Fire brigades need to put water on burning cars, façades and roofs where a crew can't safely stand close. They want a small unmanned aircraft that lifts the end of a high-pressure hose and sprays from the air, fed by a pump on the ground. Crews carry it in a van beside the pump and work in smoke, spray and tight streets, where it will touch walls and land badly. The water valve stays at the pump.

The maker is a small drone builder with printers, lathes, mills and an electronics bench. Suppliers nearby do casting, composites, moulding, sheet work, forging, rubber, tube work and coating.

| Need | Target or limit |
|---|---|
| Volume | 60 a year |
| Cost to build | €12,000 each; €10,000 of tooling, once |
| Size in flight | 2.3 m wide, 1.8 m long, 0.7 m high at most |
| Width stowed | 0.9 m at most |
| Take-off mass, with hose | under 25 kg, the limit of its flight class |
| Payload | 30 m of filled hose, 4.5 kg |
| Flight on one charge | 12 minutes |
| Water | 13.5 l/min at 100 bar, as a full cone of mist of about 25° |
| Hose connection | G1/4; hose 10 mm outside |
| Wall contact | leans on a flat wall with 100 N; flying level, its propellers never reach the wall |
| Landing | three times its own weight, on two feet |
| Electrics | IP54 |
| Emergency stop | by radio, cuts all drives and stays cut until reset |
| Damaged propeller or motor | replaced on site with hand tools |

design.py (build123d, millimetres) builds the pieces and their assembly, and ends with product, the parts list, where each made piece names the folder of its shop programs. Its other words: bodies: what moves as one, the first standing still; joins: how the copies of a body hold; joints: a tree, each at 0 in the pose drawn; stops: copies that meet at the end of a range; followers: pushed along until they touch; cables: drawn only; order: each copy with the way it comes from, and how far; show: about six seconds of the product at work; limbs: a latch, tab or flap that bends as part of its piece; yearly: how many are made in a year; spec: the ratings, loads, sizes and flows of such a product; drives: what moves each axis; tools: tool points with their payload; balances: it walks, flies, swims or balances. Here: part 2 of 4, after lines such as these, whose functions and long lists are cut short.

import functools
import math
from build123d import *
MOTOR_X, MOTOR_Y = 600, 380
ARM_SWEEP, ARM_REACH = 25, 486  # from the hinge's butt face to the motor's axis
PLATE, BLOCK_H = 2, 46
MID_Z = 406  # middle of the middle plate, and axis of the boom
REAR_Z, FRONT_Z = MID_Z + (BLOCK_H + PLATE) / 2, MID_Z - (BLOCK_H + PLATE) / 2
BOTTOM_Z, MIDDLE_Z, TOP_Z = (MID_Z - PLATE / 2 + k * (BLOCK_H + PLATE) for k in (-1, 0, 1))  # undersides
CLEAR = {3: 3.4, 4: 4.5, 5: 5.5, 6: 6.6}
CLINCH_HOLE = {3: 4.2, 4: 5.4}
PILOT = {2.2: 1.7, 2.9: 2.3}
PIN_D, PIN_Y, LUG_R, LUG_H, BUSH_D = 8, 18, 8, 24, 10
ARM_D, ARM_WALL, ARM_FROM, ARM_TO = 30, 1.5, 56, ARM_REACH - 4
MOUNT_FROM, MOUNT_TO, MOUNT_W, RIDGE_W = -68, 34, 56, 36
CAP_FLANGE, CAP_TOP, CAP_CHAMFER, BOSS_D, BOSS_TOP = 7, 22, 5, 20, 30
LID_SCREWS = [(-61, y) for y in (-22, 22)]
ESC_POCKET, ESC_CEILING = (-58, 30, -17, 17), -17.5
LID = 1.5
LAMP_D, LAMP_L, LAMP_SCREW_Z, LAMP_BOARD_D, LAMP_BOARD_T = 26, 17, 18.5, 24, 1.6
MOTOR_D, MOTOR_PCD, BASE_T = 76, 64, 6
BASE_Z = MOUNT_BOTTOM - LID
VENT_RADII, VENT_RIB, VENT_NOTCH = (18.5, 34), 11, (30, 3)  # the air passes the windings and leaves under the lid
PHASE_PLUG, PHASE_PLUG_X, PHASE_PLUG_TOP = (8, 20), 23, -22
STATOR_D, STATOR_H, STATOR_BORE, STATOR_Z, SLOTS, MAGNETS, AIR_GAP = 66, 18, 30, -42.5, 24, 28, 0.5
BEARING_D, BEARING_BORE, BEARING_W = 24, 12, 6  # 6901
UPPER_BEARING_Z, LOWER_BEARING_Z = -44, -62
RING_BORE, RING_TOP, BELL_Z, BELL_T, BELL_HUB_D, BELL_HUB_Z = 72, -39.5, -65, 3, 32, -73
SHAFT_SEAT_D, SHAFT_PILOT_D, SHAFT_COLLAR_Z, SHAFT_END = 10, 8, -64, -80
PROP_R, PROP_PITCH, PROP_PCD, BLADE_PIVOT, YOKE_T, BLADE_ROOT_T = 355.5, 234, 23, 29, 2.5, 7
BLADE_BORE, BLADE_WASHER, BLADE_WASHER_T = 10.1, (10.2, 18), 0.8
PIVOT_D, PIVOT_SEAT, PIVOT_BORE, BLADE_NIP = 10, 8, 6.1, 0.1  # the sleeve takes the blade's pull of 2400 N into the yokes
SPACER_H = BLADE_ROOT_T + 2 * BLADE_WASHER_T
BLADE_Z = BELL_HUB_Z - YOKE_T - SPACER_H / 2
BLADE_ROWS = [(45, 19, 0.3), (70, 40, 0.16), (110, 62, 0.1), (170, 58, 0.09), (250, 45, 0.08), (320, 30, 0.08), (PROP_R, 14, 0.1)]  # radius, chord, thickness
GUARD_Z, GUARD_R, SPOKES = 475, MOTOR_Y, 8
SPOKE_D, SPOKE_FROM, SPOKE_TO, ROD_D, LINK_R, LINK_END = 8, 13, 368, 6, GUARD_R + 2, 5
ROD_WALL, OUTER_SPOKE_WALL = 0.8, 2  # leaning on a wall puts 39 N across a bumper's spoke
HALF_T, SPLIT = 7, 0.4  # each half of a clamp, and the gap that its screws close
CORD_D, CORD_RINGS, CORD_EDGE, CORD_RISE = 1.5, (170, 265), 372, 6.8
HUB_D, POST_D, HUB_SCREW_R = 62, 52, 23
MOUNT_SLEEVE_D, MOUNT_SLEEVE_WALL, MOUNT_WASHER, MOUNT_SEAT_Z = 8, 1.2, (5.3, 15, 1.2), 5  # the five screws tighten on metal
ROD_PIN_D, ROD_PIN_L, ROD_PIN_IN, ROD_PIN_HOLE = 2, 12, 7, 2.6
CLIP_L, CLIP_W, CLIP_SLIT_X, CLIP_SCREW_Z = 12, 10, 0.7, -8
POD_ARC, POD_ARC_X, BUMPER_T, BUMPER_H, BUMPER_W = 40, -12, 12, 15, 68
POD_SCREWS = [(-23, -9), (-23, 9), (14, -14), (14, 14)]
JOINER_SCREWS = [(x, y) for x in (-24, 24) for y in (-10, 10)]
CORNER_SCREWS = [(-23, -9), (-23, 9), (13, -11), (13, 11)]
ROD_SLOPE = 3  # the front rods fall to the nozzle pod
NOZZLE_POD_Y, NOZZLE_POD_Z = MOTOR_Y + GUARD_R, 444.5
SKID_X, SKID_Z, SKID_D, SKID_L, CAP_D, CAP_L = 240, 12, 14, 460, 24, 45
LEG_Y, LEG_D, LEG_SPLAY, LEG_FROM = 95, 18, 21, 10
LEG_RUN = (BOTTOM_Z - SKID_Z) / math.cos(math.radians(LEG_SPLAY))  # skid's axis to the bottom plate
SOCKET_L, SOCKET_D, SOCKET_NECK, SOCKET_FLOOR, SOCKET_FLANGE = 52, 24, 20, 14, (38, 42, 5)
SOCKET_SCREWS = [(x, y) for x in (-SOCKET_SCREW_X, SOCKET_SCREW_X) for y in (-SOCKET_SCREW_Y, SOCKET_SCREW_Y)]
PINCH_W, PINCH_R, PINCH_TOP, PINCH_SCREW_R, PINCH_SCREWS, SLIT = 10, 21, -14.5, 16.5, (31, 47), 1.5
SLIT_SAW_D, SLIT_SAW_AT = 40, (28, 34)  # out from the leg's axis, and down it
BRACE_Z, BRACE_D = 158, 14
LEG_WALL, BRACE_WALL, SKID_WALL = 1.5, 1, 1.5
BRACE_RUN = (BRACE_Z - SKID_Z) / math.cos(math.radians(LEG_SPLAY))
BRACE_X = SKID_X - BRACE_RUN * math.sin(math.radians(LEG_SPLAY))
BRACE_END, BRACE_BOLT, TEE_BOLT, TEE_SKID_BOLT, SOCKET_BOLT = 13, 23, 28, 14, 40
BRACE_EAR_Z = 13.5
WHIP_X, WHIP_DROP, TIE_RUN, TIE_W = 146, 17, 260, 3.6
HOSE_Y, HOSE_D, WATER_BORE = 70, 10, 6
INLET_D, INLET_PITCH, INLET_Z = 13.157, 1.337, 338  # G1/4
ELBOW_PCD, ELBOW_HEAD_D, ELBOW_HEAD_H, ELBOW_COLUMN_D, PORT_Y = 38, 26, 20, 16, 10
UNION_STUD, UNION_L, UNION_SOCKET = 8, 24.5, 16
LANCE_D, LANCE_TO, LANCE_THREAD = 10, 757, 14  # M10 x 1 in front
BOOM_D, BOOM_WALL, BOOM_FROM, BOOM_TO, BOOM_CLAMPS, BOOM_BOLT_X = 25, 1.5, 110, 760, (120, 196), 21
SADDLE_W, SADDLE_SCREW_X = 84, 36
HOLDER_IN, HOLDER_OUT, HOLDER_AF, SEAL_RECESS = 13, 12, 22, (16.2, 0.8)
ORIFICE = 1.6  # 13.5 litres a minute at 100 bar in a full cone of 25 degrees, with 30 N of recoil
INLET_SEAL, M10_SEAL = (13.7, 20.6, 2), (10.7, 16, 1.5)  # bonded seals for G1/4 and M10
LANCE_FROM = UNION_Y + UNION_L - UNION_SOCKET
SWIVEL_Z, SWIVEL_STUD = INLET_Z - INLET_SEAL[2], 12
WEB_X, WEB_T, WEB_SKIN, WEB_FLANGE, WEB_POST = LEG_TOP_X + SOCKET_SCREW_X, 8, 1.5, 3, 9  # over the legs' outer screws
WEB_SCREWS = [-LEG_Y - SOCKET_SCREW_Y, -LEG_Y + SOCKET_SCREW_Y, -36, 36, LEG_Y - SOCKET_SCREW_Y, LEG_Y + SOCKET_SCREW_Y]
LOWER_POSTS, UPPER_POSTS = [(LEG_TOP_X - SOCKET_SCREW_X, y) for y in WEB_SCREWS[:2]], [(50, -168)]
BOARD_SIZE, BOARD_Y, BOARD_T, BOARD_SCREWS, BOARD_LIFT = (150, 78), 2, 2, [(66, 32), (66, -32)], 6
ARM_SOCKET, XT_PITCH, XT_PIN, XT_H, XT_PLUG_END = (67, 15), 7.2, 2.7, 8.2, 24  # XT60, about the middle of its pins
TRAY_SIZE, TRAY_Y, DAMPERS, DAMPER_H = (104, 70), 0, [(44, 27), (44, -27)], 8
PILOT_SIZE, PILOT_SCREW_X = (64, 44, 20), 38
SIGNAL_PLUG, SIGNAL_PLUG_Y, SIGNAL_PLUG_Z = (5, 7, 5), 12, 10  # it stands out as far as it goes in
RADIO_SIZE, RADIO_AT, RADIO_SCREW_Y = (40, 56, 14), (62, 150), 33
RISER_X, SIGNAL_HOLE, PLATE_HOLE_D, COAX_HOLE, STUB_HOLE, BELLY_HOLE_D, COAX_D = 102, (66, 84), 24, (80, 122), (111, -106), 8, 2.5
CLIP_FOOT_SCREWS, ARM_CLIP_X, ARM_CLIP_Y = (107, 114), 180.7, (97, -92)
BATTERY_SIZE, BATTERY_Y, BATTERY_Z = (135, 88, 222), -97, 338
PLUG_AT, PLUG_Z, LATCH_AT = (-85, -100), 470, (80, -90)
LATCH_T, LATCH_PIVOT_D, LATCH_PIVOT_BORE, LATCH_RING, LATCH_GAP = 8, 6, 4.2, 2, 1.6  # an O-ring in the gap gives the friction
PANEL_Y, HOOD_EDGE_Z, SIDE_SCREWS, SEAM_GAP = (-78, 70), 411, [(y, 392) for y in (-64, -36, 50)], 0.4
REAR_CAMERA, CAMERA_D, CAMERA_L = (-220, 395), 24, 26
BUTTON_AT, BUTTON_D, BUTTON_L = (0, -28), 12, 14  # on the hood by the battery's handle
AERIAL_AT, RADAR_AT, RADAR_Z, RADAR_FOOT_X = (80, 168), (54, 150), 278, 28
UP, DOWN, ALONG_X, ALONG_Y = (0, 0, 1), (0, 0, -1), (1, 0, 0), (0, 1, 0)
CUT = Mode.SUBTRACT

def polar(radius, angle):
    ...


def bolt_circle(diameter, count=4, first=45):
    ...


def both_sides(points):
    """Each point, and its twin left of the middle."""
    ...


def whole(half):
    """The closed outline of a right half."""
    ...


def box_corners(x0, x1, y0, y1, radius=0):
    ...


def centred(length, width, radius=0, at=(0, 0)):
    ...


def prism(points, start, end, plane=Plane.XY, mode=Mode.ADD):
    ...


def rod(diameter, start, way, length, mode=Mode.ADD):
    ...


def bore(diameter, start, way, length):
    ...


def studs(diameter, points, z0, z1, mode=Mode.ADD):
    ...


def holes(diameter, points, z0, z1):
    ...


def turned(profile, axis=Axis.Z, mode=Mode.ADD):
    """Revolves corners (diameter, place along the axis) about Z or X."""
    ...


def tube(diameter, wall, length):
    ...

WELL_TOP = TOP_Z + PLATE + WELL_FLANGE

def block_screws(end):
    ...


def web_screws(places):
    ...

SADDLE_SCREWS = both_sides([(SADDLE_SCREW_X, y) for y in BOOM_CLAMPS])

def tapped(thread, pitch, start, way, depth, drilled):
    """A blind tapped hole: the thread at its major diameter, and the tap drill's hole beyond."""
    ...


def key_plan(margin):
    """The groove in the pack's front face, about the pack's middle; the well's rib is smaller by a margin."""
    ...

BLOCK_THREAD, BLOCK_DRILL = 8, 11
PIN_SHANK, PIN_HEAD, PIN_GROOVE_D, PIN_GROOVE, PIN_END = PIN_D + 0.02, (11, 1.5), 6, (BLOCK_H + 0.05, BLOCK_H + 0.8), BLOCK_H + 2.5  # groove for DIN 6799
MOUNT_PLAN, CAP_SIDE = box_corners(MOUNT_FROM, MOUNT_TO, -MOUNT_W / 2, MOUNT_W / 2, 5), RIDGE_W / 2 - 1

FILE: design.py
def make_controller_lid():
    with BuildPart() as lid:
        prism(MOUNT_PLAN, 0, LID)
        holes(CLEAR[4], bolt_circle(MOTOR_PCD), 0, LID)
        holes(CLEAR[3], LID_SCREWS, 0, LID)
        prism(centred(PHASE_PLUG[0] + 1, PHASE_PLUG[1] + 1, 2, (PHASE_PLUG_X, 0)), 0, LID, mode=CUT)
    return lid.part


def lamp_hollow():
    with BuildPart() as hollow:
        turned([(0, -4), (LAMP_BOARD_D + 0.35, -4), (LAMP_BOARD_D + 0.15, 2), (LAMP_D - 3, 2), (LAMP_D - 4.5, LAMP_L - 2, 5), (0, LAMP_L - 2)])
    return hollow.part


def make_lamp_lens():
    """Along z from the mount's end face; its tab points to +x."""
    with BuildPart() as lens:
        turned([(0, -4), (ARM_D - 0.6, -4), (ARM_D - 0.4, 0), (ARM_D + 2, 0), (ARM_D + 1.8, 3), (LAMP_D + 2, 3, 1), (LAMP_D, LAMP_L, 7), (0, LAMP_L)])
        prism([(10, -9), (LAMP_SCREW_Z + 8, -4.5, 3.5), (LAMP_SCREW_Z + 8, 4.5, 3.5), (10, 9)], 0, 3)
        add(lamp_hollow(), mode=CUT)
        holes(CLEAR[3], [(LAMP_SCREW_Z, 0)], 0, 3)
    return lens.part


def make_lamp_board():
    with BuildPart() as board:
        rod(LAMP_BOARD_D, (0, 0, 0), UP, LAMP_BOARD_T)
    return board.part


# ---- Motor
BASE_LIP_D, STATOR_SEAT, STATOR_SHOULDER_D = 21, STATOR_BORE - 0.05, STATOR_BORE + 4
BEARING_SEAT, JOURNAL_D = BEARING_D - 0.02, BEARING_BORE - 0.01  # N7 and g6, for 6901 bearings: the rotor's unbalance turns against the outer rings
SHOULDER_Z = LOWER_BEARING_Z + BEARING_W  # from here up to the upper bearing; the rotor hangs on its top and lifts by its underside
SLEEVE_D, SLEEVE_BORE, SLEEVE_L = 15, BEARING_BORE + 0.1, UPPER_BEARING_Z - SHOULDER_Z + 0.1  # the retainer clamps the inner rings on it, not through the balls
RETAINER_D, RETAINER_T, RETAINER_Z = 15, 2, SHOULDER_Z + SLEEVE_L + BEARING_W
SHAFT_TOP, SHAFT_THREAD, SHAFT_DRILL = RETAINER_Z - 0.5, 10, 14
SHAFT_COLLAR_D, SHAFT_SEAT, SHAFT_PILOT = 15, SHAFT_SEAT_D + 0.04, SHAFT_PILOT_D - 0.03
BELL_SPIGOT, BELL_RIM = RING_BORE - 0.05, RING_BORE - 5
SPACER_D, SPACER_BORE = 31, SHAFT_PILOT_D + 0.2
PIVOT_L, PIVOT_SPIGOT_D, PIVOT_SPIGOT_L = SPACER_H - BLADE_NIP, PIVOT_SEAT - 0.03, YOKE_T - 0.2


def vent_plan():
    """Four windows between the ribs that take the motor's screws."""
    with BuildSketch() as plan:
        Circle(VENT_RADII[1])
        Circle(VENT_RADII[0], mode=CUT)
        with PolarLocations(0, 2, 45, 180):
            Rectangle(MOTOR_D, VENT_RIB, mode=CUT)
        fillet(plan.vertices(), 3.5)
    return plan.sketch


def make_motor_base():
    under, end = BASE_Z - BASE_T, LOWER_BEARING_Z
    with BuildPart() as base:
        turned([(BEARING_SEAT + 0.6, BASE_Z), (MOTOR_D - 1, BASE_Z), (MOTOR_D, BASE_Z - 0.5), (MOTOR_D, under), (STATOR_SHOULDER_D, under), (STATOR_SHOULDER_D, STATOR_Z),
                (STATOR_SEAT, STATOR_Z), (STATOR_SEAT, end + 0.5), (STATOR_SEAT - 1, end), (BEARING_SEAT + 0.6, end), (BEARING_SEAT, end + 0.3), (BEARING_SEAT, SHOULDER_Z),
                (BASE_LIP_D, SHOULDER_Z), (BASE_LIP_D, UPPER_BEARING_Z), (BEARING_SEAT, UPPER_BEARING_Z), (BEARING_SEAT, BASE_Z - 0.3)])
        holes(4, bolt_circle(MOTOR_PCD), under, BASE_Z)
        extrude(vent_plan().moved(Pos(Z=under)), BASE_T, mode=CUT)
        with BuildSketch(Plane.XY.offset(BASE_Z)):
            with PolarLocations(sum(VENT_RADII) / 2 + 8, 4):
                Rectangle(16, VENT_NOTCH[0])
        extrude(amount=-VENT_NOTCH[1], mode=CUT)
    return base.part


def make_bearing_spacer():
    with BuildPart() as spacer:
        tube(SLEEVE_D, (SLEEVE_D - SLEEVE_BORE) / 2, SLEEVE_L)
    return spacer.part


def make_motor_shaft():
    with BuildPart() as shaft:
        turned([(0, SHAFT_TOP), (JOURNAL_D - 1, SHAFT_TOP), (JOURNAL_D, SHAFT_TOP - 0.5), (JOURNAL_D, LOWER_BEARING_Z), (SHAFT_COLLAR_D, LOWER_BEARING_Z),
                (SHAFT_COLLAR_D, SHAFT_COLLAR_Z), (SHAFT_SEAT, SHAFT_COLLAR_Z), (SHAFT_SEAT, BELL_HUB_Z + 1), (SHAFT_SEAT - 1, BELL_HUB_Z + 0.5),
                (SHAFT_PILOT, BELL_HUB_Z + 0.5),
                (SHAFT_PILOT, SHAFT_END + 0.5), (SHAFT_PILOT - 1, SHAFT_END), (0, SHAFT_END)])
        tapped(4, 0.7, (0, 0, SHAFT_TOP), DOWN, SHAFT_THREAD, SHAFT_DRILL)
    return shaft.part


def make_retainer():
    with BuildPart() as retainer:
        tube(RETAINER_D, (RETAINER_D - CLEAR[4]) / 2, RETAINER_T)
    return retainer.part


BELL_VENTS, BELL_VENT_D = bolt_circle(50, 8, 22.5), 13


def make_bell():
    under = BELL_Z - BELL_T
    with BuildPart() as bell:
        turned([(SHAFT_SEAT_D, SHAFT_COLLAR_Z), (BELL_HUB_D, SHAFT_COLLAR_Z), (BELL_HUB_D, BELL_Z - 0.5), (BELL_RIM, BELL_Z - 0.5), (BELL_RIM, BELL_Z + 3),
                (BELL_SPIGOT - 0.6, BELL_Z + 3),
                (BELL_SPIGOT, BELL_Z + 2.7), (BELL_SPIGOT, BELL_Z), (MOTOR_D, BELL_Z), (MOTOR_D, under + 2), (MOTOR_D - 4, under), (BELL_HUB_D, under),
                (BELL_HUB_D, BELL_HUB_Z), (SHAFT_SEAT_D, BELL_HUB_Z)])
        holes(3, bolt_circle(PROP_PCD), BELL_HUB_Z, SHAFT_COLLAR_Z)
        holes(BELL_VENT_D, BELL_VENTS, under, BELL_Z)
    return bell.part


def make_yoke():
    with BuildPart() as yoke:
        prism(whole([(8, -17, 12), (BLADE_PIVOT + 10, -9, 7), (BLADE_PIVOT + 10, 9, 7), (8, 17, 12)]), 0, YOKE_T)
        holes(SHAFT_PILOT_D, [(0, 0)], 0, YOKE_T)
        holes(CLEAR[3], bolt_circle(PROP_PCD), 0, YOKE_T)
        holes(PIVOT_SEAT, both_sides([(BLADE_PIVOT, 0)]), 0, YOKE_T)
    return yoke.part


def make_blade_sleeve():
    """A blade turns on its middle. That is shorter than root and washers, so the locknut nips these before it goes solid."""
    half = [(PIVOT_D, PIVOT_L / 2), (PIVOT_SPIGOT_D, PIVOT_L / 2), (PIVOT_SPIGOT_D, PIVOT_L / 2 + PIVOT_SPIGOT_L - 0.3),
            (PIVOT_SPIGOT_D - 0.6, PIVOT_L / 2 + PIVOT_SPIGOT_L), (PIVOT_BORE, PIVOT_L / 2 + PIVOT_SPIGOT_L)]
    with BuildPart() as sleeve:
        turned(half + [(d, -z) for d, z in reversed(half)])
    return sleeve.part


def make_propeller_spacer():
    with BuildPart() as spacer:
        tube(SPACER_D, (SPACER_D - SPACER_BORE) / 2, SPACER_H)
        holes(CLEAR[3], bolt_circle(PROP_PCD), 0, SPACER_H)
    return spacer.part


def make_stator():
    with BuildPart() as stator:
        tube(STATOR_D, 1.5, STATOR_H)
        with PolarLocations(STATOR_D / 2, SLOTS, 180 / SLOTS):
            Box(6, 2, 3 * STATOR_H, mode=CUT)
        with BuildSketch(Plane.XY.offset(-3)):
            with PolarLocations(25.5, SLOTS):
                Rectangle(12.4, 4.6)  # a tooth with its coil
        extrude(amount=STATOR_H + 6)
        tube(40, 5, STATOR_H)
    return stator.part


def make_magnet_ring():
    with BuildPart() as ring:
        turned([(RING_BORE, RING_TOP), (MOTOR_D, RING_TOP), (MOTOR_D, BELL_Z), (RING_BORE, BELL_Z)])
        with BuildSketch(Plane.XY.offset(STATOR_Z)):
            with PolarLocations(STATOR_D / 2 + AIR_GAP + 1.3, MAGNETS):
                Rectangle(2.6, 6)
        extrude(amount=-STATOR_H)
    return ring.part


def blade_section(radius, chord, thickness, sense):
    """A cambered aerofoil across x, set to the propeller's pitch."""
    pitch = min(math.degrees(math.atan(PROP_PITCH / (2 * math.pi * radius))), radius / 3.5 - 10)
    plane = Plane.YZ.offset(radius - BLADE_PIVOT).rotated((sense * pitch, 0, 0))
    with BuildSketch(plane) as section:
        with BuildLine():
            nose, tail = (sense * 0.4 * chord, 0), (-sense * 0.6 * chord, 0)
            for rise in (0.7, -0.3):
                Spline(nose, *[(sense * along * chord, rise * share * thickness * chord) for along, share in ((0.32, 0.6), (0.1, 1), (-0.25, 0.7))], tail)
        make_face()
    return section.sketch


def make_blade(sense):
    """Sense 1 turns anticlockwise, seen from above."""
    with BuildPart() as blade:
        loft([blade_section(*row, sense) for row in BLADE_ROWS])
        prism([(0, -11), (19, -13), (19, 13), (0, 11)], -BLADE_ROOT_T / 2, BLADE_ROOT_T / 2)
        studs(22, [(0, 0)], -BLADE_ROOT_T / 2, BLADE_ROOT_T / 2)
        holes(BLADE_BORE, [(0, 0)], -5, 5)
    return blade.part


# ---- Guard. Its clamps are in two halves that meet on the plane of the spokes
LAND_Z = SPLIT / 2 - 0.1  # a land under each mounting screw, so that its washer bears on solid nylon
MOUNT_HOLE = MOUNT_SLEEVE_D + 0.2
LINK_L = 2 * (MOTOR_Y - LINK_END)
FRONT_ROD_L = round((MOTOR_X - 17) / math.cos(math.radians(ROD_SLOPE)) + 17 - 2 * LINK_END - 1)
ROD_PIN_Y, NOZZLE_PIN_Y = LINK_END + ROD_PIN_IN, MOTOR_X - (LINK_END + FRONT_ROD_L - ROD_PIN_IN) * math.cos(math.radians(ROD_SLOPE))


def cord_path(radius, straight):
    """Corners of a cord's ring: it runs straight through the fitting on each spoke."""
    return [Vector(radius, way * straight).rotate(Axis.Z, 360 * k / SPOKES) for k in range(SPOKES) for way in (-1, 1)]


def cord_ring(radius, straight):
    with BuildPart() as cord:
        with BuildLine():
            FilletPolyline(*cord_path(radius, straight), radius=3, close=True)
        with BuildSketch(Plane.XZ):
            with Locations((radius, 0)):
                Circle(CORD_D / 2)
        sweep()
    return cord.part


def make_inner_cord():
    return cord_ring(CORD_RINGS[0], 4)


def make_middle_cord():
    return cord_ring(CORD_RINGS[1], 4)


def make_edge_cord():
    return cord_ring(CORD_EDGE, 8)


def clamp_half(plan, screws, upper, channels=(1,)):
    """One half, with its screw holes and the channels for the edge cord; the guard's rim is x = 0."""
    way = 1 if upper else -1
    with BuildPart() as half:
        prism(plan, way * SPLIT / 2, way * HALF_T)
        chamfer(half.faces().sort_by(Axis.Z)[-1 if upper else 0].edges(), 1)
        if upper:
            holes(2.6, screws, 0, HALF_T)
            holes(4.8, screws, 3.5, HALF_T)
        else:
            holes(PILOT[2.2], screws, -HALF_T, 0)
        for side in channels:
            x, fall = side * (CORD_EDGE - GUARD_R), side * 40 * math.tan(math.pi / SPOKES)
            line = [(x - fall, -48), (x, -8), (x, 8), (x - fall, 48)]
            prism([(px - 1.4, py) for px, py in line] + [(px + 1.4, py) for px, py in reversed(line)], -2.4, 2.4, mode=CUT)
    return half.part


def spoke_socket(side=1):
    bore(SPOKE_D, (side * (SPOKE_TO - GUARD_R), 0, 0), (-side, 0, 0), 40)


def rod_pin_holes(y):
    holes(ROD_PIN_HOLE, [(LINK_R - GUARD_R, side * y) for side in (1, -1)], -HALF_T, HALF_T)


def pod_plan():
    nose = [(POD_ARC_X + x, y) for x, y in (polar(POD_ARC, angle) for angle in (-46, 46))]
    return [(-32, -15, 4), (-2, nose[0][1], 6), nose[0], (40, nose[0][1]), (40, nose[1][1]), nose[1], (-2, nose[1][1], 6), (-32, 15, 4)]


def pod_half(upper, spoke=True, slope=0):
    with BuildPart() as half:
        add(clamp_half(pod_plan(), POD_SCREWS, upper, (1,) if spoke else ()))
        with BuildSketch(Plane.XY.offset(-HALF_T)):  # the round nose that carries the bumper
            with Locations((30, 0)):
                Rectangle(40, 80)
            with Locations((POD_ARC_X, 0)):
                Circle(POD_ARC, mode=CUT)
        extrude(amount=2 * HALF_T, mode=CUT)
        for side in (1, -1):
            way = Vector(0, *polar(1, slope if side > 0 else 180 - slope))
            bore(ROD_D, Vector(LINK_R - GUARD_R, side * 17, 0) - way * (17 - LINK_END), way, 30)
        rod_pin_holes(ROD_PIN_Y if spoke else NOZZLE_PIN_Y)
        if spoke:
            spoke_socket()
        else:
            if not upper:
                studs(14, [(POD_ARC_X, 0)], -SPLIT / 2, LAND_Z)
            holes(MOUNT_HOLE, [(POD_ARC_X, 0)], -HALF_T, HALF_T)
    return half.part


def make_pod_top():
    return pod_half(True)


def make_pod_bottom():
    return pod_half(False)


def make_nozzle_pod_top():
    return pod_half(True, False, ROD_SLOPE)


def make_nozzle_pod_bottom():
    return pod_half(False, False, ROD_SLOPE)


def make_bumper():
    with BuildPart() as bumper:
        with BuildSketch(Plane.XY.offset(-BUMPER_H / 2)):
            with Locations((POD_ARC_X, 0)):
                Circle(POD_ARC + BUMPER_T)
                Circle(POD_ARC, mode=CUT)
            with Locations((POD_ARC_X + 60, 0)):
                Rectangle(70, BUMPER_W, mode=Mode.INTERSECT)
        extrude(amount=BUMPER_H)
    return bumper.part


def joiner_half(upper):
    """Joins the front guard's spoke to the rear one's."""
    with BuildPart() as half:
        add(clamp_half(centred(62, 36, 9), JOINER_SCREWS, upper, (1, -1)))
        spoke_socket(1)
        spoke_socket(-1)
    return half.part


def make_joiner_top():
    return joiner_half(True)


def make_joiner_bottom():
    return joiner_half(False)


def corner_half(upper):
    """Joins an inner spoke to the rod that runs beside the body."""
    with BuildPart() as half:
        add(clamp_half([(-30, -15, 5), (-4, -23, 12), (21, -19, 9), (21, 19, 9), (-4, 23, 12), (-30, 15, 5)], CORNER_SCREWS, upper))
        spoke_socket()
        for side in (1, -1):
            bore(SPOKE_D, (LINK_R - GUARD_R, side * LINK_END, 0), (0, side, 0), 30)
        rod_pin_holes(ROD_PIN_Y)
    return half.part


def make_corner_top():
    return corner_half(True)


def make_corner_bottom():
    return corner_half(False)


HUB_SCREWS = bolt_circle(2 * HUB_SCREW_R, first=22.5)


def hub_sockets():
    for k in range(SPOKES):
        bore(SPOKE_D, polar(SPOKE_FROM, 360 * k / SPOKES), polar(1, 360 * k / SPOKES), HUB_D / 2)


def make_hub_cap():
    recess, floor = MOUNT_WASHER[1] + 0.4, MOUNT_SEAT_Z - MOUNT_WASHER[2]
    with BuildPart() as cap:
        turned([(MOUNT_HOLE, SPLIT / 2), (HUB_D - 2, SPLIT / 2), (HUB_D, 4), (HUB_D, HALF_T, 1), (recess, HALF_T), (recess, floor), (MOUNT_HOLE, floor)])
        hub_sockets()
        holes(2.6, HUB_SCREWS, 0, HALF_T)
        holes(4.8, HUB_SCREWS, 3.5, HALF_T)
    return cap.part


def hub_post(arm_z):
    """The lower half of a hub with its hollow post, which sits over the boss of the clamp cap."""
    foot, seat = arm_z + CAP_TOP - GUARD_Z, arm_z + BOSS_TOP + 1 - GUARD_Z
    with BuildPart() as post:
        turned([(MOUNT_HOLE, LAND_Z), (16, LAND_Z), (16, -SPLIT / 2), (HUB_D - 3, -SPLIT / 2), (HUB_D - 3, -6), (POST_D, -11), (POST_D, foot + 4),
                (POST_D + 5, foot + 3), (POST_D + 5, foot),
                (BOSS_D + 2.6, foot), (BOSS_D + 0.6, foot + 1), (BOSS_D + 0.6, seat), (MOUNT_HOLE, seat)])
        with BuildSketch(Plane.XY.offset(foot)):  # four cells, open below
            Circle(POST_D / 2 - 2.5)
            Circle(BOSS_D / 2 + 3, mode=CUT)
            with PolarLocations(0, 2, 0, 180):
                Rectangle(POST_D, 2.5, mode=CUT)
        extrude(amount=-11 - foot, mode=CUT)
        hub_sockets()
        holes(PILOT[2.2], HUB_SCREWS, -9, 0)
    return post.part


def make_rear_hub():
    return hub_post(REAR_Z)


def make_front_hub():
    return hub_post(FRONT_Z)


SLEEVE_TOP = GUARD_Z + MOUNT_SEAT_Z - MOUNT_WASHER[2]
MOUNT_SLEEVES = {"Front": SLEEVE_TOP - FRONT_Z - BOSS_TOP, "Rear": SLEEVE_TOP - REAR_Z - BOSS_TOP, "Nozzle": 2 * HALF_T}


def mount_sleeve(where):
    with BuildPart() as sleeve:
        tube(MOUNT_SLEEVE_D, MOUNT_SLEEVE_WALL, MOUNT_SLEEVES[where])
    return sleeve.part


def make_front_sleeve():
    return mount_sleeve("Front")


def make_rear_sleeve():
    return mount_sleeve("Rear")


def make_nozzle_sleeve():
    return mount_sleeve("Nozzle")


def make_spoke():
    with BuildPart() as spoke:
        tube(SPOKE_D, ROD_WALL, SPOKE_TO - SPOKE_FROM)
    return spoke.part


def make_outer_spoke():
    with BuildPart() as spoke:
        tube(SPOKE_D, OUTER_SPOKE_WALL, SPOKE_TO - SPOKE_FROM)
    return spoke.part


def rod_pins(length):
    return ROD_PIN_IN, length - ROD_PIN_IN


def link_rod(diameter, length):
    """A cross pin at each end keeps it from pulling out of its clamps."""
    with BuildPart() as link:
        tube(diameter, ROD_WALL, length)
        for z in rod_pins(length):
            bore(ROD_PIN_D, (-diameter, 0, z), ALONG_X, 2 * diameter)
    return link.part


def make_inner_rod():
    return link_rod(SPOKE_D, LINK_L)


def make_side_rod():
    return link_rod(ROD_D, LINK_L)


def make_front_rod():
    return link_rod(ROD_D, FRONT_ROD_L)


def make_spoke_tip():
    with BuildPart() as tip:
        rod(12.5, (-28, 0, 0), ALONG_X, 18)
        prism(box_corners(-15, -2, -6.5, 6.5, 4), -5.5, 5.5)
        spoke_socket()
        bore(2.4, (CORD_EDGE - GUARD_R, -8, 0), ALONG_Y, 16)
    return tip.part


def cord_clip_blank():
    """The clip before its cross holes: z along the spoke, y up; it is drafted both ways from its middle."""
    def section(z, draft):
        with BuildSketch(Plane.XY.offset(z)) as sketch:
            Circle(SPOKE_D / 2 + 2 - draft)
            with Locations((0, -7)):
                Rectangle(CLIP_W - 2 * draft, 9 - 2 * draft)
            with Locations((0, 6.5)):
                Rectangle(3.6 - 2 * draft, 6 - 2 * draft)
            Circle(SPOKE_D / 2 + draft / 2, mode=CUT)
            with Locations((CLIP_SLIT_X, -8)):
                Rectangle(1.6 + 2 * draft, 12, mode=CUT)
        return sketch.sketch
    with BuildPart() as clip:
        loft([section(-CLIP_L / 2, 0.07), section(0, 0), section(CLIP_L / 2, 0.07)], ruled=True)
    return clip.part


def cord_clip_pins(end=CLIP_W / 2):
    """What the side core leaves open: the cord's eye, and the screw's clearance and pilot holes."""
    with BuildPart() as pins:
        for diameter, y, x0, x1 in ((2.1, CORD_RISE, -CLIP_W / 2, end), (PILOT[2.2], CLIP_SCREW_Z, -CLIP_W / 2, CLIP_SLIT_X), (2.5, CLIP_SCREW_Z, CLIP_SLIT_X, end)):
            with Locations(Plane.YZ.offset(x0) * Pos(X=y)):
                Cone(diameter / 2, diameter / 2 + (x1 - x0) * 0.01, x1 - x0, align=(Align.CENTER, Align.CENTER, Align.MIN))
    return pins.part


def make_cord_clip():
    with BuildPart() as clip:
        add(cord_clip_blank())
        add(cord_clip_pins(), mode=CUT)
    return clip.part


# ---- Landing gear, as on the right side
LEG_WAY = Vector(-math.sin(math.radians(LEG_SPLAY)), 0, math.cos(math.radians(LEG_SPLAY)))  # up the leg
LEG_OUT = Vector(ALONG_Y).cross(LEG_WAY)
LEG_L = int(LEG_RUN - SOCKET_FLOOR - LEG_FROM)
LEG_BOLTS = [run - LEG_FROM for run in (TEE_BOLT, BRACE_RUN, LEG_RUN - SOCKET_BOLT)]
BRACE_L = int(2 * (BRACE_X - BRACE_END))
SOCKET_BORE, TUBE_PLAY = LEG_D + 0.2, 0.35


def sleeve_plan():
    """A leg socket's sleeve with its pinch lug, which points outward along x."""
    with BuildSketch() as plan:
        Circle(SOCKET_D / 2)
        Polygon((0, -PINCH_W / 2), (PINCH_R, -PINCH_W / 2), (PINCH_R, PINCH_W / 2), (0, PINCH_W / 2), align=None)
        fillet(plan.vertices().filter_by_position(Axis.X, 0, SOCKET_D / 2), 4.2)
    return plan.sketch


def on_sleeve(out, down):
    return LEG_OUT * out - LEG_WAY * down


def make_leg_socket():
    length, width, thick = SOCKET_FLANGE
    with BuildPart() as socket:
        prism(centred(length, SOCKET_D + 1), -30, -thick)
        split(bisect_by=Plane(origin=-LEG_WAY * SOCKET_NECK, z_dir=LEG_WAY), keep=Keep.TOP)
        prism(centred(length, width, 3), -thick, 0)
        extrude(Plane(origin=-LEG_WAY * SOCKET_L, x_dir=LEG_OUT, z_dir=LEG_WAY) * sleeve_plan(), SOCKET_L - SOCKET_NECK)
        prism(box_corners(length / 2, length, -PINCH_W, PINCH_W), PINCH_TOP, 0, mode=CUT)
        bore(SOCKET_BORE, -LEG_WAY * SOCKET_FLOOR, -LEG_WAY, SOCKET_L)
        with BuildSketch(Plane(origin=on_sleeve(*SLIT_SAW_AT), x_dir=-LEG_WAY, z_dir=ALONG_Y)):
            SlotCenterPoint((SLIT_SAW_D / 2, 0), (0, 0), SLIT_SAW_D)
        extrude(amount=SLIT / 2, both=True, mode=CUT)
        for down in PINCH_SCREWS:
            bore(CLEAR[3], on_sleeve(PINCH_SCREW_R, down), ALONG_Y, PINCH_W)
            bore(3, on_sleeve(PINCH_SCREW_R, down), (0, -1, 0), PINCH_W)
        holes(CLEAR[4], SOCKET_SCREWS, -thick, 0)
        bore(CLEAR[3], -LEG_WAY * SOCKET_BOLT - Vector(0, 15, 0), ALONG_Y, 30)
    return socket.part


def drilled_tube(diameter, wall, length, places, way):
    with BuildPart() as piece:
        tube(diameter, wall, length)
        for z in places:
            bore(CLEAR[3], Vector(0, 0, z) - Vector(way) * diameter, way, 2 * diameter)
    return piece.part


BRACE_BOLTS = [BRACE_L / 2 + side * (BRACE_X - BRACE_BOLT) for side in (-1, 1)]
SKID_BOLTS = [SKID_L / 2 + side * (LEG_Y + TEE_SKID_BOLT) for side in (-1, 1)]


def make_leg():
    return drilled_tube(LEG_D, LEG_WALL, LEG_L, LEG_BOLTS, ALONG_Y)


def make_brace():
    return drilled_tube(BRACE_D, BRACE_WALL, BRACE_L, BRACE_BOLTS, ALONG_Y)


def make_skid():
    return drilled_tube(SKID_D, SKID_WALL, SKID_L, SKID_BOLTS, ALONG_X)


def make_tee():
    with BuildPart() as tee:
        rod(SKID_D + 6, (0, -20, 0), ALONG_Y, 40)
        with Locations(Plane(origin=(0, 0, 0), x_dir=ALONG_Y, z_dir=LEG_WAY)):
            Cone(SKID_D / 2 + 2, LEG_D / 2 + 3, 12, align=(Align.CENTER, Align.CENTER, Align.MIN))
        rod(LEG_D + 6, LEG_WAY * 12, LEG_WAY, 26)
        bore(SKID_D + TUBE_PLAY, (0, -20, 0), ALONG_Y, 40)
        bore(LEG_D + TUBE_PLAY, LEG_WAY * LEG_FROM, LEG_WAY, 40)
        bore(CLEAR[3], LEG_WAY * TEE_BOLT - Vector(0, 15, 0), ALONG_Y, 30)
        for side in (1, -1):
            bore(CLEAR[3], (-15, side * TEE_SKID_BOLT, 0), ALONG_X, 30)
    return tee.part

def make_brace_clamp():
    with BuildPart() as clamp:
        rod(LEG_D + 6, -LEG_WAY * 14, LEG_WAY, 28)
        rod(BRACE_D + 6, (0, 0, 0), (-1, 0, 0), 31)
        prism(centred(8, 2 * BRACE_EAR_Z + 8, 3.5, (-BRACE_BOLT, 0)), -PINCH_W / 2, PINCH_W / 2, Plane.XZ)
        prism(box_corners(-31, 4 - BRACE_BOLT, -SLIT / 2, SLIT / 2), -BRACE_EAR_Z - 4, BRACE_EAR_Z + 4, mode=CUT)
        for z in (BRACE_EAR_Z, -BRACE_EAR_Z):
            bore(2.6, (-BRACE_BOLT, 0, z), ALONG_Y, PINCH_W / 2)
            bore(PILOT[2.2], (-BRACE_BOLT, 0, z), (0, -1, 0), PINCH_W / 2)
        bore(LEG_D + TUBE_PLAY, -LEG_WAY * 20, LEG_WAY, 40)
        bore(BRACE_D + TUBE_PLAY, (-BRACE_END, 0, 0), (-1, 0, 0), 30)
        for x in (0, -BRACE_BOLT):
            bore(CLEAR[3], (x, -15, 0), ALONG_Y, 30)
    return clamp.part


def make_whip_bracket():
    """A slit ring on the front brace: pinch lugs above, the whip's socket below."""
    with BuildPart() as bracket:
        rod(BRACE_D + 6, (-6, 0, 0), ALONG_X, 12)
        prism([(-6, 6), (6, 6), (6, 30, 5), (-6, 30, 5)], -8, 6, Plane.XZ)
        prism([(-7, -6), (-7, -WHIP_DROP - 7, 5), (7, -WHIP_DROP - 7, 5), (7, -6)], -6, -2, Plane.YZ)
        bore(BRACE_D, (-6, 0, 0), ALONG_X, 12)
        prism(centred(14, 1.5), 0, 32, mode=CUT)
        bore(PILOT[2.9], (0, -6, 16), ALONG_Y, 14)
        bore(3.2, (0, -6, 16), ALONG_Y, 6)
        bore(CLEAR[6], (-6, 0, -WHIP_DROP), ALONG_X, 12)
    return bracket.part


# ---- Water way, all stainless. Swivel, union and nozzle sit on bonded seals; the lance's front thread is made up with anaerobic sealant
ELBOW_FLANGE_Z, ELBOW_FLANGE_T, ELBOW_TOP, INLET_THREAD, INLET_DRILL = BOTTOM_Z + PLATE, 4, MID_Z + ELBOW_HEAD_H / 2, 12, 15
PORT_THREAD, PORT_DRILL, INLET_CORE, ELBOW_NECK_D, ELBOW_FLANGE_D = 9, 12, 11.8, 22, ELBOW_PCD + 10


def make_elbow():
    """Hose anchor and elbow in one: G1/4 below, M10 x 1 forward in a flat for the seal."""
    shoulder, chin = ELBOW_FLANGE_Z + ELBOW_FLANGE_T, ELBOW_TOP - ELBOW_HEAD_H
    with BuildPart() as elbow:
        turned([(0, INLET_Z), (ELBOW_NECK_D - 1, INLET_Z), (ELBOW_NECK_D, INLET_Z + 0.5), (ELBOW_NECK_D, ELBOW_FLANGE_Z), (ELBOW_FLANGE_D, ELBOW_FLANGE_Z),
                (ELBOW_FLANGE_D, shoulder), (ELBOW_COLUMN_D, shoulder), (ELBOW_COLUMN_D, chin), (ELBOW_HEAD_D, chin), (ELBOW_HEAD_D, ELBOW_TOP - 1),
                (ELBOW_HEAD_D - 2, ELBOW_TOP), (0, ELBOW_TOP)])
        prism(box_corners(-ELBOW_HEAD_D, ELBOW_HEAD_D, PORT_Y, ELBOW_HEAD_D), chin, ELBOW_TOP, mode=CUT)
        bore(INLET_D, (0, 0, INLET_Z), UP, INLET_THREAD)
        bore(INLET_CORE, (0, 0, INLET_Z), UP, INLET_DRILL)
        bore(WATER_BORE, (0, 0, INLET_Z), UP, MID_Z + 2 - INLET_Z)
        tapped(LANCE_D, 1, (0, PORT_Y, MID_Z), (0, -1, 0), PORT_THREAD, PORT_DRILL)
        holes(4, bolt_circle(ELBOW_PCD), ELBOW_FLANGE_Z, shoulder)
    return elbow.part


def make_lance():
    with BuildPart() as lance:
        tube(LANCE_D, (LANCE_D - WATER_BORE) / 2, LANCE_TO - LANCE_FROM)
    return lance.part


def make_boom():
    with BuildPart() as boom:
        tube(BOOM_D, BOOM_WALL, BOOM_TO - BOOM_FROM)
    return boom.part


BOOM_CLAMP_W, BOOM_CLAMP_T, BOOM_CLAMP_TOP, BOOM_CLAMP_GAP = 54, 10, 19, 0.6
BOOM_CLAMP_PLAN = whole([(BOOM_CLAMP_W / 2, PLATE / 2 + BOOM_CLAMP_GAP), (BOOM_CLAMP_W / 2, BOOM_CLAMP_TOP, 2)])
SADDLE_TOP, SADDLE_FOOT = PLATE / 2, PLATE / 2 + BLOCK_H
SADDLE_PLAN, SADDLE_WINDOW = box_corners(-SADDLE_W / 2, SADDLE_W / 2, SADDLE_TOP, SADDLE_FOOT), centred(56, 24, 5.5, (0, 30))
SADDLE_THREADS = both_sides([(BOOM_BOLT_X, SADDLE_TOP, 1), (SADDLE_SCREW_X, SADDLE_TOP, 1), (SADDLE_SCREW_X, SADDLE_FOOT, -1)])  # x, y, way in
HOLDER_PLUG, SEAL_SEAT = BOOM_D - 2 * BOOM_WALL - 0.3, HOLDER_OUT - SEAL_RECESS[1]


def make_boom_saddle():
    """Stands between the bottom and middle plates; z is the boom's axis, and y points down."""
    half = BOOM_CLAMP_T / 2
    with BuildPart() as saddle:
        prism(SADDLE_PLAN, -half, half)
        prism(SADDLE_WINDOW, -half, half, mode=CUT)
        holes(BOOM_D, [(0, 0)], -half, half)
        for x, y, way in SADDLE_THREADS:
            tapped(4, 0.7, (x, y, 0), (0, way, 0), BLOCK_THREAD, BLOCK_DRILL)
    return saddle.part


def make_boom_clamp():
    """The cap over a saddle. It stands clear of the middle plate, so that its screws squeeze the boom."""
    half = BOOM_CLAMP_T / 2
    with BuildPart() as clamp:
        prism(BOOM_CLAMP_PLAN, -half, half)
        holes(BOOM_D, [(0, 0)], -half, half)
        for x, _ in both_sides([(BOOM_BOLT_X, 0)]):
            bore(CLEAR[4], (x, 0, 0), ALONG_Y, BOOM_CLAMP_TOP)
    return clamp.part


def make_nozzle_holder():
    """Bonded in the boom's end; a recess centres the nozzle's seal."""
    with BuildPart() as holder:
        turned([(LANCE_D, -HOLDER_IN), (HOLDER_PLUG - 1, -HOLDER_IN), (HOLDER_PLUG, 0.5 - HOLDER_IN), (HOLDER_PLUG, 0), (BOOM_D, 0), (BOOM_D, HOLDER_OUT - 3),
                (BOOM_D - 6, HOLDER_OUT), (SEAL_RECESS[0], HOLDER_OUT), (SEAL_RECESS[0], SEAL_SEAT), (LANCE_D, SEAL_SEAT)])
        for side in (1, -1):
            prism(centred(30, 4, 0, (0, side * (HOLDER_AF / 2 + 2))), 0, HOLDER_OUT, mode=CUT)
    return holder.part


NOZZLE_D, NOZZLE_L, NOZZLE_THREAD, NOZZLE_AF, FLATS_FROM, NOZZLE_THROAT, THROAT_TO = 16, 14, 13, 14, 3, 3.5, 11.5
SWIRL_SEAT, SWIRL_L, SWIRL_AF, SWIRL_CORE, SWIRL_SLOT, SWIRL_OFFSET, SWIRL_LEAD = 6.5, 5, 4.8, 2, 1.5, 1, 0.7
SWIRL_D, SWIRL_Z = SWIRL_SEAT + 0.03, SWIRL_L + 0.5 - NOZZLE_THREAD


def make_nozzle():
    with BuildPart() as nozzle:
        turned([(SWIRL_SEAT, -NOZZLE_THREAD), (LANCE_D - 1.4, -NOZZLE_THREAD), (LANCE_D, 0.7 - NOZZLE_THREAD), (LANCE_D, -2), (LANCE_D - 1.5, -2), (LANCE_D - 1.5, 0),
                (NOZZLE_D, 0), (NOZZLE_D, 8), (9, NOZZLE_L), (ORIFICE, NOZZLE_L), (ORIFICE, THROAT_TO + 0.3 * (NOZZLE_THROAT - ORIFICE)), (NOZZLE_THROAT, THROAT_TO),
                (NOZZLE_THROAT, SWIRL_Z), (SWIRL_SEAT - 0.2, SWIRL_Z), (SWIRL_SEAT - 0.2, SWIRL_Z - 0.5), (SWIRL_SEAT, SWIRL_Z - 0.5)])
        for side in (1, -1):
            prism(centred(20, 4, 0, (0, side * (NOZZLE_AF / 2 + 2))), FLATS_FROM, NOZZLE_L, mode=CUT)
    return nozzle.part


def make_swirl_insert():
    """Water passes the flats and enters the throat askew through two slots, so that the jet breaks into mist; the middle hole fills the cone."""
    with BuildPart() as insert:
        turned([(SWIRL_CORE, -SWIRL_L), (SWIRL_D, -SWIRL_L), (SWIRL_D, -SWIRL_LEAD), (SWIRL_D - 2 * SWIRL_LEAD, 0), (SWIRL_CORE, 0)])
        for side in (1, -1):
            prism(centred(SWIRL_D, 2, 0, (0, side * (SWIRL_AF / 2 + 1))), -SWIRL_L, 0, mode=CUT)
            with BuildSketch():
                SlotCenterPoint((side * SWIRL_OFFSET, side * SWIRL_AF / 2), (side * SWIRL_OFFSET, 0), SWIRL_SLOT)
            extrude(amount=-SWIRL_SLOT, mode=CUT)
    return insert.part


def make_nozzle_clamp():
    """On the boom's end, about its axis; the nozzle pod is screwed on its table."""
    table = NOZZLE_POD_Z - HALF_T - MID_Z
    with BuildPart() as clamp:
        prism(whole([(7, -28, 2), (7, -17, 2), (19, -12, 5), (19, table - 7)]), -12, 12, Plane.XZ)
        prism(centred(56, 44, 9), table - 7, table)
        bore(BOOM_D, (0, -25, 0), ALONG_Y, 50)
        prism(centred(1.5, 30, 0, (1, 0)), -30, 0, mode=CUT)
        for y in (-6, 6):
            bore(PILOT[2.9], (-8, y, -22), ALONG_X, 16)
            bore(3.2, (1, y, -22), ALONG_X, 8)
        holes(6, [(0, 0)], table - 14, table)
    return clamp.part


# ---- Bought units, by their outsides
def make_battery():
    """A 12-cell smart pack with strap handle and gauge lamps."""
    length, width, height = BATTERY_SIZE
    with BuildPart() as battery:
        prism(centred(length, width, 6), 0, height - 4)
        chamfer(battery.faces().sort_by(Axis.Z)[-1].edges(), 2)
        prism(centred(length - 12, width - 22, 5, (0, 6)), height - 4, height)
        for x, _ in both_sides([(50, 0)]):
            prism(centred(24, 24, 2, (x, -4)), height, height + 5)
        with BuildSketch(Plane.XZ.offset(-6)):
            with BuildLine():
                ThreePointArc((-40, height + 4), (0, height + 24), (40, height + 4))
                ThreePointArc((-35, height + 1), (0, height + 20), (35, height + 1))
                Polyline((-40, height + 4), (-40, height + 1), (-35, height + 1))
                Polyline((40, height + 4), (40, height + 1), (35, height + 1))
            make_face()
        extrude(amount=20)
        studs(3.5, [(x, -33) for x in (-12, -4, 4, 12)], height - 4, height - 3)
        prism(centred(12, 44, 0, (length / 2, 0)), WELL_TOP - BATTERY_Z - 0.6, WELL_TOP - BATTERY_Z + LATCH_T + 0.6, mode=CUT)  # the latch's notch
        prism(key_plan(0), 0, WELL_TOP - BATTERY_Z, mode=CUT)
    return battery.part


def make_battery_plug():
    with BuildPart() as plug:
        prism(centred(17, 30, 3), 0, 42)
        studs(7, [(0, -7), (0, 7)], -14, 0)
    return plug.part


def make_battery_socket():
    with BuildPart() as socket:
        prism(centred(16, 30, 3), TOP_Z - 6 - PLUG_Z, 0)
        holes(7, [(0, -7), (0, 7)], -15, 0)
    return socket.part


def make_arm_socket():
    """XT60 for a board's edge; its mouth looks along +x."""
    with BuildPart() as socket:
        prism(box_corners(-2, 8, -7.8, 7.8), 0, XT_H)
        prism(box_corners(8, 15.4, -6.8, 6.8), 1, XT_H - 1)
    return socket.part


def make_arm_plug():
    with BuildPart() as plug:
        prism(box_corners(-7.8, 7.8, 0, XT_H, 1.5), 8.2, XT_PLUG_END, Plane.YZ)
        prism(box_corners(8, 15.4, -6.8, 6.8), 1, XT_H - 1, mode=CUT)
    return plug.part


def make_grommet(hole, inside):
    """For a 2 mm panel that lies on z = 0: a lip below, a flange above."""
    with BuildPart() as grommet:
        turned([(inside, -1.5), (hole, -1.5), (hole + 1.6, 0), (hole + 0.2, 0), (hole + 0.2, PLATE), (hole + 5, PLATE), (hole + 5, PLATE + 2), (inside, PLATE + 2)])
    return grommet.part


ESC_SIZE, ESC_X, COIL_END = (70, 32, 11), -6, STATOR_Z + 3
PHASE_PLUG_PLAN = centred(*PHASE_PLUG, 2, (PHASE_PLUG_X, 0))


def make_speed_controller():
    with BuildPart() as controller:
        prism(centred(*ESC_SIZE[:2], 4, (ESC_X, 0)), ESC_CEILING - ESC_SIZE[2], ESC_CEILING)
        prism(PHASE_PLUG_PLAN, ESC_CEILING - ESC_SIZE[2], PHASE_PLUG_TOP, mode=CUT)
    return controller.part


def make_phase_plug():
    """Potted on the winding; it mates as the motor goes on its mount."""
    with BuildPart() as plug:
        prism(PHASE_PLUG_PLAN, COIL_END, PHASE_PLUG_TOP)
    return plug.part


def flanged_box(size, screws):
    with BuildPart() as unit:
        prism(centred(*size[:2], 4), 0, size[2])
        chamfer(unit.faces().sort_by(Axis.Z)[-1].edges(), 1.5)
        for x, y in screws:
            prism(centred(12, 12, 3, (x, y)), 0, 2.5)
        prism(centred(*(2 * abs(v) or 12 for v in screws[0])), 0, 2.5)
        holes(CLEAR[3], screws, 0, 3)
    return unit.part


SIGNAL_SOCKETS = [(side * PILOT_SIZE[0] / 2, end * SIGNAL_PLUG_Y, SIGNAL_PLUG_Z) for side, end in ((1, 1), (1, -1), (-1, -1), (-1, 1))]


def make_signal_plug():
    with BuildPart() as plug:
        Box(2 * SIGNAL_PLUG[0], *SIGNAL_PLUG[1:])
    return plug.part


def make_flight_controller():
    with BuildPart() as controller:
        add(flanged_box(PILOT_SIZE, both_sides([(PILOT_SCREW_X, 0)])))
        with Locations(*SIGNAL_SOCKETS):
            add(make_signal_plug(), mode=CUT)
    return controller.part


def make_radio():
    return flanged_box(RADIO_SIZE, [(0, RADIO_SCREW_Y), (0, -RADIO_SCREW_Y)])


def make_damper():
    with BuildPart() as damper:
        turned([(0, 0), (9, 0), (9, 1), (5.5, 2.5), (5.5, DAMPER_H - 2.5), (9, DAMPER_H - 1), (9, DAMPER_H), (0, DAMPER_H)])
        rod(3, (0, 0, -7), UP, DAMPER_H + 14)
    return damper.part


def make_compass():
    with BuildPart() as compass:
        rod(28, (0, 0, 0), UP, 12)
    return compass.part


def make_camera():
    with BuildPart() as camera:
        turned([(0, -CAMERA_L), (CAMERA_D, -CAMERA_L), (CAMERA_D, 0), (CAMERA_D - 3, 0), (CAMERA_D - 9, -4), (8, -4), (0, -3)])
    return camera.part


def make_radar():
    with BuildPart() as radar:
        prism(centred(26, 40, 3), -14, 0)
        holes(3, [(0, -13), (0, 13)], -7, 0)
    return radar.part


def make_stub_antenna():
    with BuildPart() as antenna:
        turned([(0, -10), (6, -10), (6, 0), (18, 0), (18, 46, 1.5), (0, 46)])
    return antenna.part


def make_whip_antenna():
    """Its stud points to +x; the whip hangs from the knee."""
    with BuildPart() as antenna:
        rod(6, (0, 0, 0), ALONG_X, 10)
        rod(9, (0, 0, 0), (-1, 0, 0), 16)
        rod(8, (-12, 0, 5), DOWN, 36)
        rod(5, (-12, 0, 0), DOWN, 104)
    return antenna.part


def make_video_antenna():
    with BuildPart() as antenna:
        rod(6, (0, 0, 0), UP, 8)
        rod(10, (0, 0, 0), DOWN, 18)
        rod(7, (0, 0, -12), (0, -0.42, -0.91), 92)
    return antenna.part


def make_swivel_body():
    with BuildPart() as body:
        rod(INLET_D, (0, 0, 0), UP, SWIVEL_STUD)
        with BuildSketch():
            RegularPolygon(9.5, 6, major_radius=False)
        extrude(amount=-12)
        rod(19, (0, 0, 0), DOWN, 36)
        bore(12.05, (0, 0, -36), UP, 24)
        bore(WATER_BORE, (0, 0, SWIVEL_STUD), DOWN, 30)
    return body.part


def make_lance_union():
    """Body, cutting ring and nut in one, along z from the face that bears on the seal."""
    with BuildPart() as union:
        rod(LANCE_D, (0, 0, 0), DOWN, UNION_STUD)
        rod(16, (0, 0, 0), UP, UNION_L)
        for flats, z, length in ((17, 0, 7), (19, 10, UNION_L - 10)):
            with BuildSketch(Plane.XY.offset(z)):
                RegularPolygon(flats / 2, 6, major_radius=False)
            extrude(amount=length)
        bore(LANCE_D, (0, 0, UNION_L), DOWN, UNION_SOCKET)
        bore(WATER_BORE, (0, 0, UNION_L), DOWN, UNION_L + UNION_STUD)
    return union.part


SWIVEL_L = 74


def make_swivel_stem():
    with BuildPart() as stem:
        turned([(WATER_BORE, -12), (12, -12), (12, -36.2), (16, -36.2), (16, -45), (12, -47), (12, -SWIVEL_L), (WATER_BORE, -SWIVEL_L)])
    return stem.part


def make_skid_cap():
    with BuildPart() as cap:
        turned([(0, 5), (CAP_D, 5, 2), (CAP_D, 5 - CAP_L, 2), (SKID_D - 0.5, 5 - CAP_L), (SKID_D - 0.5, 0), (0, 0)])
    return cap.part


def make_arming_button():
    with BuildPart() as button:
        turned([(0, -BUTTON_L), (BUTTON_D, -BUTTON_L), (BUTTON_D, 0), (16, 0), (16, 2), (10, 2), (10, 4), (0, 4)])
    return button.part


TIED_X = -(LEG_D + COAX_D) / 2 - 0.1


def make_cable_tie():
    """Round a leg and the aerial's lead on its inner side."""
    def loop(band):
        with BuildSketch() as plan:
            Circle(LEG_D / 2 + band)
            with Locations((TIED_X, 0)):
                Circle(COAX_D / 2 + 0.1 + band)
            make_hull()
        return plan.sketch
    with BuildPart() as tie:
        extrude(loop(1), TIE_W / 2, both=True)
        prism(centred(4, 5, 0, (LEG_D / 2 + 2, 0)), -3, 3)
        extrude(loop(0), TIE_W, both=True, mode=CUT)
    return tie.part


# ---- Standard parts
HEADS = {"ISO4762": {3: (5.5, 3), 4: (7, 4), 5: (8.5, 5)}, "ISO7380": {3: (5.7, 1.65), 4: (7.6, 2.2), 6: (10.5, 3.3)}, "TAPPING": {2.2: (4.2, 1.8), 2.9: (5.5, 2.4)}}
NUTS = {"ISO10511": {3: (5.5, 4), 6: (10, 7)}, "ISO4035": {6: (10, 3.2), 12: (18, 6)}}


@functools.cache
def make_screw(standard, thread, length):
    across, high = HEADS[standard][thread]
    crown = [(across, high)] if standard == "ISO4762" else [(across, 0.3 * high), (0.55 * across, high)]
    with BuildPart() as screw:
        turned([(0, -length), (thread, -length), (thread, 0), (across, 0), *crown, (0, high)])
        if standard != "TAPPING":
            with BuildSketch(Plane.XY.offset(high)):
                RegularPolygon(thread / (2.6 if standard == "ISO4762" else 4), 6, major_radius=False)
            extrude(amount=-high / 2, mode=CUT)
    return screw.part


@functools.cache
def make_nut(standard, thread):
    flats, high = NUTS[standard][thread]
    with BuildPart() as nut:
        with BuildSketch():
            RegularPolygon(flats / 2, 6, major_radius=False)
            Circle(thread / 2, mode=CUT)
        extrude(amount=high)
    return nut.part


@functools.cache
def make_ring(inside, outside, z0, z1):
    """Washers, seals, inserts, standoffs and the rings of a bearing."""
    with BuildPart() as ring:
        turned([(inside, z0), (outside, z0), (outside, z1), (inside, z1)])
    return ring.part


@functools.cache
def make_clinch_nut(thread):
    across, high = {3: (6.3, 1.5), 4: (7.9, 2)}[thread]
    with BuildPart() as nut:
        turned([(thread, -0.9), (CLINCH_HOLE[thread], -0.9), (CLINCH_HOLE[thread], 0), (across, 0), (across, high), (thread, high)])
    return nut.part


def make_o_ring(inside, cord):
    with BuildPart() as ring:
        Torus((inside + cord) / 2, cord / 2)
    return ring.part


def make_dowel(diameter, length):
    with BuildPart() as dowel:
        rod(diameter, (0, 0, 0), UP, length)
        chamfer(dowel.edges().filter_by(GeomType.CIRCLE), diameter / 10)
    return dowel.part


def make_pin_clip():
    """Its mouth looks along +x."""
    with BuildPart() as clip:
        tube(12, (12 - PIN_GROOVE_D) / 2, 0.7)
        prism(box_corners(0, 6, -2.6, 2.6), 0, 0.7, mode=CUT)
    return clip.part


# ---- Where every copy lies. Arms count clockwise from the front right
CORNERS = {"front right": (1, 1), "rear right": (1, -1), "rear left": (-1, -1), "front left": (-1, 1)}
ROTOR_ANGLES = (32, 84, -17, 12)
HOME = Location()


def seat(point, way=UP):
    """A place whose z is the way that a screw's head or a nut looks."""
    return Location(Plane(origin=point, z_dir=way))


def seats(points, z, way=UP):
    return [seat((p[0], p[1], z), way) for p in points]


def within(frames, places):
    return [frame * place for frame in frames for place in places]


def point(frame, x=0, y=0, z=0):
    return tuple((frame * Pos(x, y, z)).position)


def heading(frame, way=UP):
    return tuple(round(v, 6) for v in Vector(point(frame, *way)) - frame.position)


PODS = [Pos(side * MOTOR_X, end * MOTOR_Y, FRONT_Z if end > 0 else REAR_Z) * Rot(Z=90 - side * (90 - end * ARM_SWEEP)) for side, end in CORNERS.values()]
ARMS = [pod * Pos(X=-ARM_REACH) for pod in PODS]
ROOTS = [arm * Rot(X=180 * (side == end)) for arm, (side, end) in zip(ARMS, CORNERS.values())]
ROTORS = [Pos(pod.position) * Rot(Z=angle) for pod, angle in zip(PODS, ROTOR_ANGLES)]
BLADES = [Rot(Z=turn) * Pos(BLADE_PIVOT, 0, BLADE_Z) for turn in (0, 180)]
LAMPS = [pod * Location(Plane(origin=(MOUNT_TO, 0, 0), x_dir=UP, z_dir=ALONG_X)) for pod in PODS]
FRONT, REAR = (0, 3), (1, 2)

HUBS = [Pos(side * MOTOR_X, end * MOTOR_Y, GUARD_Z) for side, end in CORNERS.values()]
RAYS = within(HUBS, [Rot(Z=360 * k / SPOKES) for k in range(SPOKES)])
RIMS = [ray * Pos(X=GUARD_R) for ray in RAYS]
OUTWARD = [SPOKES * k + 2 - 2 * side for k, (side, _) in enumerate(CORNERS.values())]  # which spokes end in which fitting
INWARD = [SPOKES * k + 2 + 2 * side for k, (side, _) in enumerate(CORNERS.values())]
ENDWARD = [SPOKES * k + 4 - 2 * end for k, (_, end) in enumerate(CORNERS.values())]
MIDWARD = [SPOKES * k + 4 + 2 * end for k, (_, end) in enumerate(CORNERS.values())]
OUTER_CORNERS = [SPOKES * k + 4 - end * (2 + side) for k, (side, end) in enumerate(CORNERS.values())]
BUMPERED = OUTWARD + ENDWARD + OUTER_CORNERS  # in the order of the bumper pods
PLAIN = [n for n in range(len(RAYS)) if n not in BUMPERED]
TIPPED = [n for n in PLAIN if n % 2]
BUMPER_PODS = [RIMS[n] for n in OUTWARD] + [RIMS[n] * Rot(X=-side * ROD_SLOPE * (end > 0)) for n, (side, end) in zip(ENDWARD, CORNERS.values())]
BUMPER_PODS += [RIMS[n] for n in OUTER_CORNERS]
NOZZLE_POD = Pos(0, NOZZLE_POD_Y, NOZZLE_POD_Z) * Rot(Z=90)
NOZZLE_CLAMP = Pos(0, NOZZLE_POD_Y + POD_ARC_X, MID_Z)
CLIPS = [ray * Location(Plane(origin=(radius, 0, 0), x_dir=ALONG_Y, z_dir=ALONG_X)) for radius in CORD_RINGS for ray in RAYS]

FEET = [Pos(side * SKID_X, end * LEG_Y, SKID_Z) * Rot(Z=90 - 90 * side) for side, end in CORNERS.values()]
LEGS = [foot * Rot(Y=-LEG_SPLAY) * Pos(Z=LEG_FROM) for foot in FEET]
BRACES = [Pos(-BRACE_L / 2, end * LEG_Y, BRACE_Z) * Rot(Y=90) for end in (1, -1)]
SKIDS = [Pos(side * SKID_X, -SKID_L / 2, SKID_Z) * Rot(X=-90) for side in (1, -1)]
WHIPS = [Pos(side * WHIP_X, LEG_Y, BRACE_Z) * Rot(Z=90 - 90 * side) for side in (1, -1)]
ARM_CLIPS = [Pos(side * ARM_CLIP_X, y, z) * Rot(Z=90 - 90 * side) * Rot(X=flip) for y, z, flip in zip(ARM_CLIP_Y, (REAR_Z, FRONT_Z), (0, 180)) for side in (1, -1)]
RADAR_FEET = [(RADAR_FOOT_X, RADAR_AT[1] + dy) for dy in (-12, 12)]
DAMPER_POINTS = [(x, TRAY_Y + y) for x, y in both_sides(DAMPERS)]
ON_BOTTOM, ON_MIDDLE, ON_TOP = BOTTOM_Z + PLATE, MIDDLE_Z + PLATE, TOP_Z + PLATE
BOARD_Z, TRAY_Z, NOZZLE_Y = ON_TOP + BOARD_LIFT, ON_MIDDLE + DAMPER_H, BOOM_TO + SEAL_SEAT + M10_SEAL[2]
ARM_SOCKETS = [Pos(side * ARM_SOCKET[0], BOARD_Y + end * ARM_SOCKET[1], BOARD_Z + BOARD_T) * Rot(Z=90 - 90 * side) for side, end in CORNERS.values()]
LOWER_TIES, UPPER_TIES = block_screws(1) + SADDLE_SCREWS + web_screws(WEB_SCREWS[4:]), block_screws(-1) + both_sides(UPPER_POSTS)
LEG_SOCKETS, BRACE_CLAMPS = (within(FEET, [Pos(LEG_WAY * run)]) for run in (LEG_RUN, BRACE_RUN))
HINGE_PINS = [Pos(point(root, 0, PIN_Y)) * Pos(Z=BLOCK_H / 2) * Rot(*arm.orientation) for root, arm in zip(ROOTS, ARMS)]
PILOT_PLACE = Pos(0, TRAY_Y, TRAY_Z + PLATE)
BACK = (0, -1, 0)


def pick(places, numbers):
    return [places[n] for n in numbers]


def upright_webs(z):
    return [Location(Plane(origin=(side * WEB_X, 0, z), x_dir=ALONG_Y, z_dir=ALONG_X)) for side in (1, -1)]


def level_rod(start, way):
    """Its cross holes stand upright."""
    return Location(Plane(origin=start, x_dir=UP, z_dir=way))


def side_seats(x):
    return [seat((side * x, y, z), (side, 0, 0)) for y, z in SIDE_SCREWS for side in (1, -1)]
